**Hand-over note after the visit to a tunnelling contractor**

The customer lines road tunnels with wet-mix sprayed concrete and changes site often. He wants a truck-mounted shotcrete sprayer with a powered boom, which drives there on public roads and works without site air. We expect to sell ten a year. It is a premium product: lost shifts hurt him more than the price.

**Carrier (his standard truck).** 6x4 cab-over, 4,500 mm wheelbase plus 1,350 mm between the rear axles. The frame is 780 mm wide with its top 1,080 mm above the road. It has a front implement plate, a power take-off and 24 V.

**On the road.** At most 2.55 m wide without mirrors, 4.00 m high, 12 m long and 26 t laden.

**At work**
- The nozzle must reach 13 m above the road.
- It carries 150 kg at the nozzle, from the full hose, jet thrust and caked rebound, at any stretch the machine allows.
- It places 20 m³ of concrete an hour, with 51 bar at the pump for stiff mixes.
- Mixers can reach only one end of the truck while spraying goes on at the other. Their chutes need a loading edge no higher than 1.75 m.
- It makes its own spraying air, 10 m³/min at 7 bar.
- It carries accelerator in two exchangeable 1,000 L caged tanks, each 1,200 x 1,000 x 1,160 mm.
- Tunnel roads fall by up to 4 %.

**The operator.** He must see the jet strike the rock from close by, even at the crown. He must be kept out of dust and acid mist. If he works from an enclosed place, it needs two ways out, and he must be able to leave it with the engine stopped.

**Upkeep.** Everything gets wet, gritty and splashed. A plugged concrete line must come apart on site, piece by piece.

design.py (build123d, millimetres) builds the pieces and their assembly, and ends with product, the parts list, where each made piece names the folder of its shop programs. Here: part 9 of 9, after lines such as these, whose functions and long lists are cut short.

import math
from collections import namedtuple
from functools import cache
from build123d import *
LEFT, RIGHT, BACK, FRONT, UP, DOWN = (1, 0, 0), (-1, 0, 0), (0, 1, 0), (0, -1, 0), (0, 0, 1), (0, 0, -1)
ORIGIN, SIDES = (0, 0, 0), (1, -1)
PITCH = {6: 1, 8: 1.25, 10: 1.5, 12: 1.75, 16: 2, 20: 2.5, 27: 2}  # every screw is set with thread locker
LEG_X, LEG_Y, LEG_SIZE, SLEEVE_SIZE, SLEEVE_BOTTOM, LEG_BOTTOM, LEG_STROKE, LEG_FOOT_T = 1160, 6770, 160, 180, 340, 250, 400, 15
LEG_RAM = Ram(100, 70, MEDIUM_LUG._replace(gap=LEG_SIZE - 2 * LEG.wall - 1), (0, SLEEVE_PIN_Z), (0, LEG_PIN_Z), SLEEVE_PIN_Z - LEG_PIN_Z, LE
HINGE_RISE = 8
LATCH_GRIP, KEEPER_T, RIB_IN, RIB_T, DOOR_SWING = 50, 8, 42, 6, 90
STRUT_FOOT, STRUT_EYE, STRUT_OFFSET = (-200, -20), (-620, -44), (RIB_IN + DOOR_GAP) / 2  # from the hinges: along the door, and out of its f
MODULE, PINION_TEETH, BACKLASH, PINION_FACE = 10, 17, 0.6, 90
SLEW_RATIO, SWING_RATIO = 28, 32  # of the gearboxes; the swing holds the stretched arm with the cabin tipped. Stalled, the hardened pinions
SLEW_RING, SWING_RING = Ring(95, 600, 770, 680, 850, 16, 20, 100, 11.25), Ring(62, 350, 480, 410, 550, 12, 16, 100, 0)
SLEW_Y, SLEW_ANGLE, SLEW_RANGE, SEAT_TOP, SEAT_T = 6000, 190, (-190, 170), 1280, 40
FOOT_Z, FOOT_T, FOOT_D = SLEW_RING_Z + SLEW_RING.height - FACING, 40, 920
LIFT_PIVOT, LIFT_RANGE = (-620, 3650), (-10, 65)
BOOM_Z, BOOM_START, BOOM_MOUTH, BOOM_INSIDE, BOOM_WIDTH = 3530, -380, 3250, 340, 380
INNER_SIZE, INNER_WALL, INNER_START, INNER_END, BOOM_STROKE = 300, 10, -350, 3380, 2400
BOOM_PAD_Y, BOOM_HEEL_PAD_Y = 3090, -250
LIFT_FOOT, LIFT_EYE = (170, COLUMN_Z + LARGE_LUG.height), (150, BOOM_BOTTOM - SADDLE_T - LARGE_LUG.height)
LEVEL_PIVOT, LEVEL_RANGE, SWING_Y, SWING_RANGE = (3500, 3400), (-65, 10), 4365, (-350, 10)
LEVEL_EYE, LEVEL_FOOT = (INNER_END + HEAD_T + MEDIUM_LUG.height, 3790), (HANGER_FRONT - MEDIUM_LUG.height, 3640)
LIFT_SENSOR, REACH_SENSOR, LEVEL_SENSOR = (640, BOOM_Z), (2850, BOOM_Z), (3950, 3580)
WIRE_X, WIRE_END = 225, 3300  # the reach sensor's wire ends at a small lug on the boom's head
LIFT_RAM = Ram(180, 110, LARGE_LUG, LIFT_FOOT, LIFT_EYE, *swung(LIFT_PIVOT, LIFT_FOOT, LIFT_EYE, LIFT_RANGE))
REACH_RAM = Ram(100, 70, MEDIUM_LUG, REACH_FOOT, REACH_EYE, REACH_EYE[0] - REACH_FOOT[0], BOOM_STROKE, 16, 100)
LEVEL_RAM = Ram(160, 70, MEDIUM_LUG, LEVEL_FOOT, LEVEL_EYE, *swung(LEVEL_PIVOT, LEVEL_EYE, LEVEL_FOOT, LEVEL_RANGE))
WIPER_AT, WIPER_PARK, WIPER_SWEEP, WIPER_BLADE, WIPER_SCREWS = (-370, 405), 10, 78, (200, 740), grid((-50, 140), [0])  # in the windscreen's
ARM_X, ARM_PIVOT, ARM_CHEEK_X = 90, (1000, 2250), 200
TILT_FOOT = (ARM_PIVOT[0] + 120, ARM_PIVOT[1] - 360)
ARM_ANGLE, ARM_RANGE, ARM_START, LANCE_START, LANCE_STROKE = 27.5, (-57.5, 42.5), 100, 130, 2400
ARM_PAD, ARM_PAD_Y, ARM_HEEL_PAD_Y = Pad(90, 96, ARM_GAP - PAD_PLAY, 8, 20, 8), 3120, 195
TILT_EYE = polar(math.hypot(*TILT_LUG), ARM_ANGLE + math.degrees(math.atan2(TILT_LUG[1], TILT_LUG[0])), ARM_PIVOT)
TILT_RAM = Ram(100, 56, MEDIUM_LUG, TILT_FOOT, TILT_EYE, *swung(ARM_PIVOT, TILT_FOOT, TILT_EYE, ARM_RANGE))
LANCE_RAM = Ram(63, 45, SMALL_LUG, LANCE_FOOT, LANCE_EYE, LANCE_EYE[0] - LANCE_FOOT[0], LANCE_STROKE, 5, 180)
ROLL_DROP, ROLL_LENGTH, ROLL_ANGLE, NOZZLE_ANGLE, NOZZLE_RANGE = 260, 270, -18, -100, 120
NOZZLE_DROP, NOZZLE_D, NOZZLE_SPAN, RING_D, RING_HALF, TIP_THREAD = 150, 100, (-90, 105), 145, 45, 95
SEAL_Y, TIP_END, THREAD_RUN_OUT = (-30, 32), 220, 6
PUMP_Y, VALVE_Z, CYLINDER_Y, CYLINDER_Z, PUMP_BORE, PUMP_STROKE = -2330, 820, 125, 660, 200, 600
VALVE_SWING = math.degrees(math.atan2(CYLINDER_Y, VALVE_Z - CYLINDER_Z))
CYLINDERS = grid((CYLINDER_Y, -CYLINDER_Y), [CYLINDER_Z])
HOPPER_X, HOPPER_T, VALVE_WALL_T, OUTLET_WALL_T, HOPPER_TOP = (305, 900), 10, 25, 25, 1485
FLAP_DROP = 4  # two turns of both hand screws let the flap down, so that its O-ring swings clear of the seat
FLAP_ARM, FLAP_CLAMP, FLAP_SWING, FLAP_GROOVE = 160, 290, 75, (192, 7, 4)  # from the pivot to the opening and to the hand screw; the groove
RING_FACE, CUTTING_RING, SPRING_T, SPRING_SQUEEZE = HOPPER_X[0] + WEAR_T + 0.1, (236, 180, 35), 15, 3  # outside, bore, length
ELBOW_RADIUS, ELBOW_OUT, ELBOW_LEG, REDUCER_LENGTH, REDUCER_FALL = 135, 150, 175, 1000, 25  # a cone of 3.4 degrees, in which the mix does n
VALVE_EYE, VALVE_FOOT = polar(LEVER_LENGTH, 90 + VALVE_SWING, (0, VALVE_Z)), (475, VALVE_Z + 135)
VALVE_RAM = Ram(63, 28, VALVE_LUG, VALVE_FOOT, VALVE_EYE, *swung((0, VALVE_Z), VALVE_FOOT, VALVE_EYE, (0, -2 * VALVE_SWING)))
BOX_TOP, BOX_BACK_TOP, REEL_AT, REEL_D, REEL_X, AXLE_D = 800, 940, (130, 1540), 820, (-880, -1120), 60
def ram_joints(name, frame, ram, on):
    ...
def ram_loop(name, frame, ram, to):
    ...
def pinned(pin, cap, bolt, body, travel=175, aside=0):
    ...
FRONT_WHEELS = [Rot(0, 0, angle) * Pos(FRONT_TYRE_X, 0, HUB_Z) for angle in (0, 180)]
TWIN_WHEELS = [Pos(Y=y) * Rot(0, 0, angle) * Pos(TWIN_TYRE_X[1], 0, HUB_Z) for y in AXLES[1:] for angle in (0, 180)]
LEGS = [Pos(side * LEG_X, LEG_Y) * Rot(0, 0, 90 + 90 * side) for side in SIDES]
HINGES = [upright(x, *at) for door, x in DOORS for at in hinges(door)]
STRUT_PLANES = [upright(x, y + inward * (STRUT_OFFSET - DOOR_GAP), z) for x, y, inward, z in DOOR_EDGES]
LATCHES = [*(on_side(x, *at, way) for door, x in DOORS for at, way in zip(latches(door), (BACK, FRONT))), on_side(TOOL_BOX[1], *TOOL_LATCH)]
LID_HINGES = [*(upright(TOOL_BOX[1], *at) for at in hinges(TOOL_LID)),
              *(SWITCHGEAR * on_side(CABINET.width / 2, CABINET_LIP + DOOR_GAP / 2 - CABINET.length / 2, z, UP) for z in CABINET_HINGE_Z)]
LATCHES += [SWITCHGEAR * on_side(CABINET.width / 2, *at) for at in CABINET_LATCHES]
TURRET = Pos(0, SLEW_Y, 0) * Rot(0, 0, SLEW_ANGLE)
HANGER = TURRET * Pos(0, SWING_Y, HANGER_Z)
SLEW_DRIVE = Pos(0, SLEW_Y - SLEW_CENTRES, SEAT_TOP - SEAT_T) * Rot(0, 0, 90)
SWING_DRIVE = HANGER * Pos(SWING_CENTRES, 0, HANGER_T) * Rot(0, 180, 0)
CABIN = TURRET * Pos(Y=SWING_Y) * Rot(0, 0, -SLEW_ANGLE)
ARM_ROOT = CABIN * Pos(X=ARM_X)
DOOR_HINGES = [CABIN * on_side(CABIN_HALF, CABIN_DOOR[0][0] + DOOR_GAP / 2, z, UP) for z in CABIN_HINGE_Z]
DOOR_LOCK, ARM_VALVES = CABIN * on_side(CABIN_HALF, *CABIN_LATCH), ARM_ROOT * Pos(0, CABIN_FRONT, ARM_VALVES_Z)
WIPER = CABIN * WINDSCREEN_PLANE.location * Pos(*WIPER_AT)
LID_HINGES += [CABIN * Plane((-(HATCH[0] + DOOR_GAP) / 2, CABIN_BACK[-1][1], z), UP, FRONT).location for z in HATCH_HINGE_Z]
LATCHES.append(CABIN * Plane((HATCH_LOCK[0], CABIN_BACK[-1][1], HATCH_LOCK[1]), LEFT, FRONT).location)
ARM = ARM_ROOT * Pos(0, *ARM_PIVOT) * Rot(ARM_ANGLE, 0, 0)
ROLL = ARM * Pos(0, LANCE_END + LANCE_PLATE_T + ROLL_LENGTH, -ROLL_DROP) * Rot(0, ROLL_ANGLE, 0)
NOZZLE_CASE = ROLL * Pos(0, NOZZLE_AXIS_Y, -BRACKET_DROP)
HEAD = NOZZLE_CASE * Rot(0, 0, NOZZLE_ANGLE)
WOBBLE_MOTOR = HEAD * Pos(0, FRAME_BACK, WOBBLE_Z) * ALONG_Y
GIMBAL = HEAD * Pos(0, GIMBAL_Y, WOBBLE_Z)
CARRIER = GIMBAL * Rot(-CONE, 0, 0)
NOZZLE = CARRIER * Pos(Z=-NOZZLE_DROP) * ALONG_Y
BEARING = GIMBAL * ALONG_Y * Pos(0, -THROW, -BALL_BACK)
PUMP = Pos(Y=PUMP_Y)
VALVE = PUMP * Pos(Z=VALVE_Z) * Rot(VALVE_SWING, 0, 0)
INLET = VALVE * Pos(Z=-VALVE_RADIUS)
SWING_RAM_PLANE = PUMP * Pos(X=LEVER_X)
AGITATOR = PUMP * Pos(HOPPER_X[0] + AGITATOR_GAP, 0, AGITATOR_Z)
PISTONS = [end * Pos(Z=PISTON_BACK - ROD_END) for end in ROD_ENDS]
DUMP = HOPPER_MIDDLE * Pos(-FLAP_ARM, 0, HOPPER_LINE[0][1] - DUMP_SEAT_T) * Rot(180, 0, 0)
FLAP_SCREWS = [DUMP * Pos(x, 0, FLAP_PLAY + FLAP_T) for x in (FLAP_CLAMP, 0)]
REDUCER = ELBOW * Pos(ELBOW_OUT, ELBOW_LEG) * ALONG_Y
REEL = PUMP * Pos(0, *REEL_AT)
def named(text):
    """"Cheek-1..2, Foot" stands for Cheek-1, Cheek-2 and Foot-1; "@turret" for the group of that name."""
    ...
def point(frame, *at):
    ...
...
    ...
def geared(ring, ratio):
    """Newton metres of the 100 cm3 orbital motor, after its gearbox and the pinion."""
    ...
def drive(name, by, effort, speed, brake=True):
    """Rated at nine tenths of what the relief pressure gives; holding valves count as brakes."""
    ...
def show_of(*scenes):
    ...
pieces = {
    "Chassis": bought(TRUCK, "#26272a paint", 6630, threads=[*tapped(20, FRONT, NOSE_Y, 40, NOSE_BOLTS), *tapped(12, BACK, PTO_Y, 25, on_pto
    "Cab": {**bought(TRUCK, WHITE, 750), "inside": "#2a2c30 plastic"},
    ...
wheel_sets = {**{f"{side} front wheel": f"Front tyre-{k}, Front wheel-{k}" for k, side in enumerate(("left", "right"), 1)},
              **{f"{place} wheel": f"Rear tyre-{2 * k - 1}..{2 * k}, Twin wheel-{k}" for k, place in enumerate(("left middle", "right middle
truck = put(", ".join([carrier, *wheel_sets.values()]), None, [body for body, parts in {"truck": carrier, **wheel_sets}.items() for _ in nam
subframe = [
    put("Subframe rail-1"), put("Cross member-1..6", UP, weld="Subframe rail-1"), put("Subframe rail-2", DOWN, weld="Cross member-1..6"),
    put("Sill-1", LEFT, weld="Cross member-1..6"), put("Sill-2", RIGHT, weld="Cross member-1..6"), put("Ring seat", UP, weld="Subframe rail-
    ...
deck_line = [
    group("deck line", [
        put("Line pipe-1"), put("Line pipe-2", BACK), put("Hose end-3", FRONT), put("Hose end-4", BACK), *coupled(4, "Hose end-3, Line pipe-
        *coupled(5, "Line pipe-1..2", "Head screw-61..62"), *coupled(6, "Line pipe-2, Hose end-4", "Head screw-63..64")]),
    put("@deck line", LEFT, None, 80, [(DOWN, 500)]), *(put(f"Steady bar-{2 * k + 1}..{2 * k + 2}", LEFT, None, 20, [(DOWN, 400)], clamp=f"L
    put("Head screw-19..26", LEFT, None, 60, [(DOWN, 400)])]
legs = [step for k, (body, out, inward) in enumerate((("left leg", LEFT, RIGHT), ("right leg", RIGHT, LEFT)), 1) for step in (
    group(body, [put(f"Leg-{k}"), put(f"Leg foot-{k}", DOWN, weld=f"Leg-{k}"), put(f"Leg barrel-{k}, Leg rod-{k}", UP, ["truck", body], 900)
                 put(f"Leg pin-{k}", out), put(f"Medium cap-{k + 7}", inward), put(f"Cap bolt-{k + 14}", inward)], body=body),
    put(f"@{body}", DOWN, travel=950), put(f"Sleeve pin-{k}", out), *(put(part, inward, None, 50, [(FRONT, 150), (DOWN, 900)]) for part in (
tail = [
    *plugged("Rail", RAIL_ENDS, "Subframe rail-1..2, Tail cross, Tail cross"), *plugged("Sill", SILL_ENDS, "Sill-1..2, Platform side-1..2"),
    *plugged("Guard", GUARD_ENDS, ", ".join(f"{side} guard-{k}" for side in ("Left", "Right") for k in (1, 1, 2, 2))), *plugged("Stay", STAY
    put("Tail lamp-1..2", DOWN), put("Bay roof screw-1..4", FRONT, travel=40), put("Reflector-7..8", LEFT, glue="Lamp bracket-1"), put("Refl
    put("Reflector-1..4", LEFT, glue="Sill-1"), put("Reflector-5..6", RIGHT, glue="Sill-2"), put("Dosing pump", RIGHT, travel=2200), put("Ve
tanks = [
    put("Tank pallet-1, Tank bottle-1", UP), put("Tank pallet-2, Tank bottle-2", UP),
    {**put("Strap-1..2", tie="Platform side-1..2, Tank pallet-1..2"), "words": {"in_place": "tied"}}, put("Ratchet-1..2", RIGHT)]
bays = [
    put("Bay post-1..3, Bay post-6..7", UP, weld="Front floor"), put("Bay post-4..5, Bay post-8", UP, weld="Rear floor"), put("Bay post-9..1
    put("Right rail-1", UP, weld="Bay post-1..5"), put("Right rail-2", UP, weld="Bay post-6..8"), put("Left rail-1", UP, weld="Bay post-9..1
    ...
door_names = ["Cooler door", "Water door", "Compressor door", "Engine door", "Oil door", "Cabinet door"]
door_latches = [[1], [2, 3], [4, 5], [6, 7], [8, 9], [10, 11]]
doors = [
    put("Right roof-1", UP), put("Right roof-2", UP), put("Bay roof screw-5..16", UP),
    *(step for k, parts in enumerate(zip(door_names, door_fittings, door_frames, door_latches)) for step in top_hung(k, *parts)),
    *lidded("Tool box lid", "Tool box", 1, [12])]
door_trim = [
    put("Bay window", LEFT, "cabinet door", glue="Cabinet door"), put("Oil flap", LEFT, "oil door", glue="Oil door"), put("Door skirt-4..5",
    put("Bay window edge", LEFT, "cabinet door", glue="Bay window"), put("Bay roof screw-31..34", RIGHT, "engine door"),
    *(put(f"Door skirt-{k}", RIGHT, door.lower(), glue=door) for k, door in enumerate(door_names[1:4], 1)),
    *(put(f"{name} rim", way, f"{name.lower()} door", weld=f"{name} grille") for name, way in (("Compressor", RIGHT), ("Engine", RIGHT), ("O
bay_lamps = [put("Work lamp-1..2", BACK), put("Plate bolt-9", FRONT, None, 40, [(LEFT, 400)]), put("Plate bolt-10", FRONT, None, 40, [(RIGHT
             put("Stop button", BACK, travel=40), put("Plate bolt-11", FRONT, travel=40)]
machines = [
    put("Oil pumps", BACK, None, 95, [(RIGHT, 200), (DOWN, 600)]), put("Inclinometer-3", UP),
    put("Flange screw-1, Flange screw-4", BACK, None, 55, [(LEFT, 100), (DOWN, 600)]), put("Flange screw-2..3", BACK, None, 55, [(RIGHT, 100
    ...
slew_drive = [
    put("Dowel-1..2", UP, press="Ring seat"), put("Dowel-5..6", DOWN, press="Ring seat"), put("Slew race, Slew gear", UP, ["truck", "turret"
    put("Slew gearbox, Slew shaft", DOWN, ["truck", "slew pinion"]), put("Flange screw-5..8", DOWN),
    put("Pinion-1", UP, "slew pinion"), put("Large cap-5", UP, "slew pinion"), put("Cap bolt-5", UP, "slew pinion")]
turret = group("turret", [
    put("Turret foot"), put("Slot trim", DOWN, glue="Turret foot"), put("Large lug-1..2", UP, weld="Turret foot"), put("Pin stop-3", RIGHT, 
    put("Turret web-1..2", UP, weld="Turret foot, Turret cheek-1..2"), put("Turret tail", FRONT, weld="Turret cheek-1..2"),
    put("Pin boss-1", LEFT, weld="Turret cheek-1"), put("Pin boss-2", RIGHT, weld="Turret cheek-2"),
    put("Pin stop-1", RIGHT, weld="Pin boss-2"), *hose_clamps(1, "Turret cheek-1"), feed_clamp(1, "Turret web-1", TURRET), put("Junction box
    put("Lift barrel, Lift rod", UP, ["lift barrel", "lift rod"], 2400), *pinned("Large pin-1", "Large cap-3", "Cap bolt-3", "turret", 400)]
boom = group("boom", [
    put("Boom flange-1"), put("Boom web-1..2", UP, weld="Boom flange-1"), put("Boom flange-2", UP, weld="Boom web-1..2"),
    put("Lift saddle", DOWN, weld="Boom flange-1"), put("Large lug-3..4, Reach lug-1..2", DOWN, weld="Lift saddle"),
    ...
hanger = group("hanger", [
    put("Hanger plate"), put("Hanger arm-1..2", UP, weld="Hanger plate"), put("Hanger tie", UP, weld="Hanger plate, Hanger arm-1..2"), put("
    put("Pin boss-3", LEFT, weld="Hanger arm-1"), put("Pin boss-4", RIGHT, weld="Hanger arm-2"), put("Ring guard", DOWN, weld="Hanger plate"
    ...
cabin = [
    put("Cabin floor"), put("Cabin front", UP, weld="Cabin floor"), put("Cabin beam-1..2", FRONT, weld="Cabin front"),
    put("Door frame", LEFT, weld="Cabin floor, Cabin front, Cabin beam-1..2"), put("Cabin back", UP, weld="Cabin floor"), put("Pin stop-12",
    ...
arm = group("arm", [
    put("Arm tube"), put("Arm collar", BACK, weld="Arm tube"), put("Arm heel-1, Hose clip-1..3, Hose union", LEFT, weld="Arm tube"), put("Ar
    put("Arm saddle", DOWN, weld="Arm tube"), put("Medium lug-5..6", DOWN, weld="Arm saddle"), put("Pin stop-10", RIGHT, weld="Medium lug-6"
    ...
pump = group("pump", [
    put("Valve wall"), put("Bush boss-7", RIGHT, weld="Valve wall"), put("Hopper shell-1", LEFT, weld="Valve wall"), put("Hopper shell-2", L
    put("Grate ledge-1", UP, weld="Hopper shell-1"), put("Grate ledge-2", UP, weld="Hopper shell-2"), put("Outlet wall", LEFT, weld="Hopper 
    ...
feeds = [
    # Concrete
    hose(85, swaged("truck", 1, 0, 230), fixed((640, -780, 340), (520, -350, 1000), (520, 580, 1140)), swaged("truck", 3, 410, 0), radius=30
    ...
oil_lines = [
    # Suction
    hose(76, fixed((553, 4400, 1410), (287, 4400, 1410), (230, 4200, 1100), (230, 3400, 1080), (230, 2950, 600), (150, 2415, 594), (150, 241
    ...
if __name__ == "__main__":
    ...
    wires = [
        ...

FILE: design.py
        # Wiper
        hose(8, run("cabin", CABIN, (-30, 470, 1600), (-30, 505, 1600), (-290, 560, 1596), (-290, 760, 1596), (-380, 740, 1750), (-400, 715, 2300)), run("cabin", WIPER, (-80, 20, 30), (-30, 20, 30))),
        # Arm's valves
        hose(10, run("cabin", CABIN, (-30, 470, 1580), (-30, 505, 1580), (-290, 560, 1580), (-290, 800, 1600), (-150, 900, 1560), (-20, 875, 1540), (-20, 840, 1540))),
        # Tilt cylinder's sensor
        hose(10, run("cabin", CABIN, (35, 840, 1540), (35, 900, 1540), (260, 1100, 1720), (330, 1260, 1930)), sensor_plug("tilt barrel", ARM_ROOT, TILT_RAM), radius=80),
        # Lance cylinder's sensor
        hose(10, run("cabin", CABIN, (90, 840, 1540), (90, 900, 1540), (335, 1000, 1660), (335, 1265, 2150)), run("arm", ARM, (190, 480, 245)), sensor_plug("arm", ARM, LANCE_RAM), radius=80),
        # Roll encoder
        hose(10, run("cabin", CABIN, (145, 840, 1540), (145, 900, 1540), (400, 1130, 1690), (400, 1260, 2150)), run("arm", ARM, (180, 700, -45), (180, 2750, -45), (170, 2850, -350), (-375, 2650, -405),
             (-400, 2075, -1185)), run("lance", ARM, (-400, 2320, -1320), (-340, 2760, -540), (125, 3420, -610), (170, 3540, -260), (95, 3540, -260)), radius=200),
        # Nozzle tilt's encoder
        hose(10, run("lance", ARM, (95, 3470, -260), (160, 3470, -260), (230, 3400, -100), (120, 3500, 230)), run("roll bracket", NOZZLE_CASE, (0, -136, 290), (0, -52, 290)), radius=200),
        # Cabin lamp
        hose(10, run("cabin", CABIN, (200, 840, 1540), (200, 960, 1540), (440, 800, 1700), (440, 720, 2300), (430, 1095, 2355), (430, 1095, 2390)))]

    spray_unit = group("spray unit", [
        group("cabin", cabin, CABIN, "cabin"), put("@cabin"), arm, put("@arm", BACK, travel=600), *pinned("Arm pin", "Large cap-7", "Cap bolt-11", "cabin", 550),
        put("Tilt barrel, Tilt rod", (0, 0.7, -0.7), ["tilt barrel", "tilt rod"]), *pinned("Medium pin-5", "Medium cap-5", "Cap bolt-12", "cabin"), *pinned("Medium pin-6", "Medium cap-6", "Cap bolt-13", "arm"),
        hanger, put("@hanger", UP), *turned_to(CABIN.inverse() * TURRET, [
            put("Flange screw-13..24", UP, "hanger", 60, [(FRONT, 1400)]), put("Union head, Union body", UP, ["hanger", "cabin"], 250, [(FRONT, 105), (UP, 18), (FRONT, 1300)]), put("Head screw-11..14", UP, "hanger", 80, [(FRONT, 1400)]),
            put("Level barrel, Level rod", (0, -1, 0.15), ["level barrel", "level rod"], 1100), *pinned("Medium pin-4", "Medium cap-4", "Cap bolt-10", "hanger")])], CABIN)
    crane = group("crane", [
        boom, put("@boom"), spray_unit, put("@spray unit", BACK, travel=4500),
        *pinned("Boom pin-2", "Large cap-2", "Cap bolt-2", "hanger", 700), *pinned("Medium pin-3", "Medium cap-3", "Cap bolt-9", "inner boom")], TURRET)
    steps = [
        truck, group("body", [*subframe, *deck_line, *bays, *slew_drive, *legs, *bay_lamps, *machines, *doors, *door_trim, *tail]),
        put("@body", UP, travel=2200), put("Tie bolt-1..8", LEFT, travel=60), put("Tie bolt-9..16", RIGHT, travel=60),
        put("Tie nut-1..8", RIGHT, None, 120, [(DOWN, 700)]), put("Tie nut-9..16", LEFT, None, 120, [(DOWN, 700)]), put("Cardan shaft", DOWN, travel=500),
        *(put(screws, way, None, 35, [(side, aside), (DOWN, 700)]) for screws, way, side, aside in (
            ("Head screw-1, Head screw-4", BACK, LEFT, 60), ("Head screw-2..3", BACK, RIGHT, 300), ("Head screw-5, Head screw-8", FRONT, LEFT, 60), ("Head screw-6..7", FRONT, RIGHT, 300))),
        turret, put("@turret", UP, travel=1800), put("Slew race screw-17..32", UP, "turret"), crane, put("@crane", UP, travel=2600),
        *turned_to(TURRET, [*pinned("Boom pin-1", "Large cap-1", "Cap bolt-1", "turret", 700), *pinned("Large pin-2", "Large cap-4", "Cap bolt-4", "boom", aside=500)]),
        *tanks, pump, put("@pump", FRONT, travel=600), put("Tie bolt-27..32", FRONT, travel=80), put("Pendant", FRONT, magnet="Cab"),
        *hose_joint(1, "Head screw-65..66", "turret", 6, 1), *hose_joint(2, "Head screw-67..68", "inner boom", 7, 4)]

    joints = [
        joint("slew", "hinge", "truck", "turret", TURRET, (0, 0, FOOT_Z), UP, SLEW_RANGE),
        joint("slew pinion", "hinge", "truck", "slew pinion", SLEW_DRIVE, ORIGIN, UP),
        joint("lift", "hinge", "turret", "boom", TURRET, (0, *LIFT_PIVOT), LEFT, LIFT_RANGE), *ram_joints("lift", TURRET, LIFT_RAM, "turret"),
        joint("reach", "slide", "boom", "inner boom", TURRET, (0, BOOM_PAD_Y, BOOM_Z), BACK, (0, BOOM_STROKE)), *ram_joints("reach", TURRET, REACH_RAM, "boom"),
        joint("level", "hinge", "inner boom", "hanger", TURRET, (0, *LEVEL_PIVOT), LEFT, LEVEL_RANGE), *ram_joints("level", TURRET, LEVEL_RAM, "hanger"),
        joint("swing", "hinge", "hanger", "cabin", HANGER, ORIGIN, UP, SWING_RANGE),
        joint("swing pinion", "hinge", "hanger", "swing pinion", SWING_DRIVE, ORIGIN, DOWN),
        joint("door", "hinge", "cabin", "door", DOOR_HINGES[1], (0, 0, HINGE_RISE), RIGHT, (0, 177), after={"door handle": 90}, holds_by=["Door cam-1", "Door frame-1"]),
        joint("door handle", "hinge", "door", "door handle", DOOR_LOCK, ORIGIN, DOWN, (0, 90), holds_by=["Door lock-1", "Door handle-1"]),
        joint("wiper", "hinge", "cabin", "wiper", WIPER, ORIGIN, DOWN, (0, WIPER_SWEEP)),
        joint("tilt", "hinge", "cabin", "arm", ARM, ORIGIN, LEFT, ARM_RANGE), *ram_joints("tilt", ARM_ROOT, TILT_RAM, "cabin"),
        joint("lance", "slide", "arm", "lance", ARM, (0, ARM_PAD_Y, 0), BACK, (0, LANCE_STROKE)),
        joint("nozzle roll", "hinge", "lance", "roll bracket", ROLL, ORIGIN, BACK, (-180 - ROLL_ANGLE, 180 - ROLL_ANGLE)),
        joint("nozzle tilt", "hinge", "roll bracket", "head", HEAD, ORIGIN, UP, (-NOZZLE_RANGE - NOZZLE_ANGLE, NOZZLE_RANGE - NOZZLE_ANGLE)),
        joint("wobble", "hinge", "head", "eccentric", WOBBLE_MOTOR, ORIGIN, UP),
        joint("gimbal yaw", "hinge", "head", "gimbal", GIMBAL, ORIGIN, UP),
        joint("gimbal pitch", "hinge", "gimbal", "nozzle", GIMBAL, ORIGIN, LEFT),
        *(joint(name, "slide", "truck", name, leg, (0, 0, SLEEVE_BOTTOM), DOWN, (0, LEG_STROKE)) for name, leg in zip(("left leg", "right leg"), LEGS)),
        joint("valve", "hinge", "truck", "valve", VALVE, (HOPPER_X[0], 0, 0), LEFT, (-2 * VALVE_SWING, 0)), *ram_joints("valve", SWING_RAM_PLANE, VALVE_RAM, "truck"),
        joint("cutting ring", "hinge", "valve", "cutting ring", INLET, (RING_FACE, 0, 0), LEFT),  # it floats in its seat, and wears evenly
        joint("rear piston", "slide", "truck", "rear piston", PISTONS[0], ORIGIN, UP, (-PUMP_STROKE, 0)),
        joint("front piston", "slide", "truck", "front piston", PISTONS[1], ORIGIN, UP, (0, PUMP_STROKE)),
        joint("agitator", "hinge", "truck", "agitator", AGITATOR, ORIGIN, LEFT),
        *(joint(name, "screw", "truck", name, place, ORIGIN, UP, (0, 3600), pitch=PITCH[16], comes_out=True) for name, place in zip(("flap screw", "pivot screw"), FLAP_SCREWS)),
        joint("dump flap", "turn-slide", "truck", "dump flap", DUMP, ORIGIN, UP, range={"slide": [0, FLAP_DROP], "turn": [0, FLAP_SWING]}, holds_by=["Flap screw-1", "Dump flap-1"],
              after={"flap screw": 360 * FLAP_DROP / PITCH[16], "pivot screw": 360 * FLAP_DROP / PITCH[16], "dump flap.slide": FLAP_DROP}),
        joint("reel", "hinge", "truck", "reel", REEL, (REEL_X[0], 0, 0), LEFT, holds_by=["Reel brake-1", "Reel star-2"]),
        *(door_joint(door, HINGES[2 * k], door_latches[k], f"Strut barrel-{2 * k + 1}, Strut rod-{2 * k + 1}") for k, door in enumerate(door_names)),
        *(strut for k in range(len(STRUT_PLANES)) for strut in strut_joints(k + 1)),
        door_joint("Tool box lid", LID_HINGES[0], [12], "Lid hinge leaf-1, Lid hinge flap-1"),
        door_joint("Cabinet front", LID_HINGES[2], [13, 14], "Lid hinge leaf-3, Lid hinge flap-3", **{"latch 10": 90, "latch 11": 90, "cabinet door": DOOR_SWING}),
        door_joint("Cabin hatch", LID_HINGES[4], [15], "Lid hinge leaf-5, Lid hinge flap-5", "cabin"),
        *(joint(f"latch {k}", "hinge", door.lower(), f"latch {k}", LATCHES[k - 1], ORIGIN, UP, (0, 90), holds_by=named(f"Latch-{k}, Latch handle-{k}"))
          for door, numbers in zip([*door_names, "Tool box lid", "Cabinet front", "Cabin hatch"], [*door_latches, [12], [13, 14], [15]]) for k in numbers),
        *(joint(name, "hinge", "truck", name, Pos(wheel.position), ORIGIN, LEFT) for name, wheel in zip(wheel_sets, FRONT_WHEELS + TWIN_WHEELS))]

    product = {
        "name": "Truck-mounted shotcrete robot",
        "yearly": 10,
        "pieces": pieces,
        "bodies": bodies_of(steps, "truck"),
        "joins": [join for step, _ in flattened(steps, "truck") for join in step["joins"]],
        "joints": joints,
        "loops": [ram_loop("lift", TURRET, LIFT_RAM, "boom"), ram_loop("level", TURRET, LEVEL_RAM, "inner boom"), ram_loop("tilt", ARM_ROOT, TILT_RAM, "arm"),
                  ram_loop("reach", TURRET, REACH_RAM, "inner boom"), ram_loop("valve", SWING_RAM_PLANE, VALVE_RAM, "valve"),
                  *({"between": [f"strut {k + 1} rod", door_names[k // 2].lower()], "at": point(plane, 0, *STRUT_EYE), "axis": heading(plane, LEFT)} for k, plane in enumerate(STRUT_PLANES)),
                  {"between": ["eccentric", "nozzle"], "type": "ball", "at": point(BEARING, *ORIGIN), "axis": heading(CARRIER, BACK)}],
        "couples": [{"follows": "slew pinion", "drive": "slew", "ratio": -SLEW_RING.teeth / PINION_TEETH, "between": ["Pinion-1", "Slew gear-1"]},
                    {"follows": "swing pinion", "drive": "swing", "ratio": -SWING_RING.teeth / PINION_TEETH, "between": ["Pinion-2", "Swing gear-1"]}],
        "rolls": {"along": list(FRONT), "wheels": [[name, named(parts)[0]] for name, parts in wheel_sets.items()]},

        "drives": [
            drive("slew", "Slew gearbox, Slew shaft", geared(SLEW_RING, SLEW_RATIO), 5),
            drive("lift", "Lift barrel, Lift rod", thrust(LIFT_RAM) * lever(LIFT_PIVOT, LIFT_FOOT, LIFT_EYE, LIFT_RANGE), 3),
            drive("reach", "Reach barrel, Reach rod", min(pull(REACH_RAM), thrust(REACH_RAM)), 150),
            drive("level", "Level barrel, Level rod", pull(LEVEL_RAM) * lever(LEVEL_PIVOT, LEVEL_EYE, LEVEL_FOOT, LEVEL_RANGE), 4),
            drive("swing", "Swing gearbox, Swing shaft", geared(SWING_RING, SWING_RATIO), 12),
            drive("tilt", "Tilt barrel, Tilt rod", thrust(TILT_RAM) * lever(ARM_PIVOT, TILT_FOOT, TILT_EYE, ARM_RANGE), 8),
            drive("lance", "Lance barrel, Lance rod", thrust(LANCE_RAM), 300),
            drive("nozzle roll", "Roll case, Roll output", 1100, 45),
            drive("nozzle tilt", "Nozzle case, Nozzle output", 1100, 45),
            drive("wobble", "Wobble motor, Wobble shaft", 100, 540, False),
            *(drive(name, f"Leg barrel-{k}, Leg rod-{k}", thrust(LEG_RAM), 60) for k, name in enumerate(("left leg", "right leg"), 1)),
            drive("valve", "Valve barrel, Valve rod", pull(VALVE_RAM) * lever((0, VALVE_Z), VALVE_FOOT, VALVE_EYE, (0, -2 * VALVE_SWING)), 300, False),
            *(drive(name, f"Drive barrel-{k}, Drive rod-{k}", 180600, 270, False) for k, name in enumerate(("rear piston", "front piston"), 1)),
            drive("agitator", "Agitator motor, Agitator drive", 500, 150, False),
            {"joint": "wiper", "by": named("Wiper motor, Wiper arm"), "rated": 10, "peak": 25, "speed": 120}],
        "tools": [{"on": "Nozzle tip-1", "at": point(NOZZLE, 0, 0, TIP_END), "payload_kg": 150}],  # the full hose and the jet's thrust
        # 24 V from the truck's battery (alternator 100 A), its main switch and 150 A fuse, and the fuses in the cabinet. Rail 1, 10 A: controller, CAN sensors, encoders and desk.
        # Rail 2, 25 A, through the safety relay, which each of the three stop buttons opens: valve board, both valve banks, the concrete pump's valves, the compressor's run signal.
        # Rail 3, 70 A: fans, vibrator, work lamps, and through the desk's switches the cabin's air unit and wiper. Rail 4, 100 A for a short time: the emergency pump. Tail and guard lamps hang on the truck's own lighting circuits.
        # Each axis has its section in a valve bank, driven over CAN, and two hoses; oil pressure lifts its brake or opens its holding valve.
        # Sensors, all on CAN: encoders on slew, swing, nozzle roll and nozzle tilt; inclinometers on truck, boom and hanger; a wire sensor on the reach;
        # stroke sensors in the cylinders of tilt and lance. Each leg has a pressure switch. The cabin's rails and bus pass the swing axis in the union's slip ring.
        # From them the controller ends the ranges and keeps the cabin level. It frees the boom only with both legs down and loaded and the truck within 3 degrees of level,
        # and holds the moment to the side under 140 kNm about the slew axis: 100 about the legs' line, against 180 that rights the empty truck.
        # The valve board switches the enable valve and the accumulator's dump valve: without them no drive has pressure.
        # Every sensor that the moment limit reads has two channels. Where they disagree, or one reads outside its range, as the wire sensor does when its wire tears, the controller opens the safety relay.
        # The emergency pump feeds the valve bank behind the enable valve, so that its hand overrides can still draw the boom in and then lower the cabin.
        "cables": [*feeds, *oil_lines, *wires,
                   hose(1.5, run("boom", TURRET, (WIRE_X, REACH_SENSOR[0] + 55, BOOM_Z)), run("inner boom", TURRET, (WIRE_X, WIRE_END, BOOM_Z)), finish="steel")],
        "order": order_of(steps),
        "show": show_of(
            (0.6, {"left leg": LEG_BOTTOM - LEG_FOOT_T, "right leg": LEG_BOTTOM - LEG_FOOT_T, "tilt": 10}),
            (0.6, {"lift": 14, "level": -14}),
            (0.8, {"lift": 35, "level": -35, "swing": -40}),
            (1.5, {"slew": 100, "swing": -150, "reach": 1900, "tilt": -10, "nozzle tilt": 70}),
            (1.5, {"lance": 2000, "nozzle roll": 110, "wobble": 720, "agitator": 180, "front piston": PUMP_STROKE, "rear piston": -PUMP_STROKE}),
            (0.3, {"valve": -2 * VALVE_SWING, "wobble": 900, "agitator": 220}),
            (1.5, {"lance": 500, "tilt": 25, "swing": -190, "nozzle roll": -60, "nozzle tilt": 150, "wobble": 1620, "agitator": 400, "front piston": 0, "rear piston": 0})),
        "carries": [{"on": ["Seat-1"], "newtons": 1200}, {"on": named("Cabin cradle-1..2"), "newtons": 27000},
                    *({"on": [pallet], "newtons": 14000} for pallet in named("Tank pallet-1..2")), {"on": ["Water shell-1"], "newtons": 7400}],
        "spec": {"grams": 21_000_000, "size": [11130, 3040, 3996], "volts": 24,
                 "loads": [{"in": copy, "bar": 57.5} for copy in named("Conveyor-1..2, S tube, Outlet housing, Outlet reducer")],
                 "flows": [{"of": "concrete", "bar": 51, "in": point(PUMP, HOPPER_X[0] + 5, *CYLINDERS[0]), "out": point(REDUCER, 0, 0, REDUCER_LENGTH - 10), "open": {"valve": 0}, "bore": 60},
                           {"of": "concrete", "bar": 7, "in": point(NOZZLE, 0, 0, NOZZLE_SPAN[0] + 10), "out": point(NOZZLE, 0, 0, TIP_END - 10), "bore": 40}]},
    }
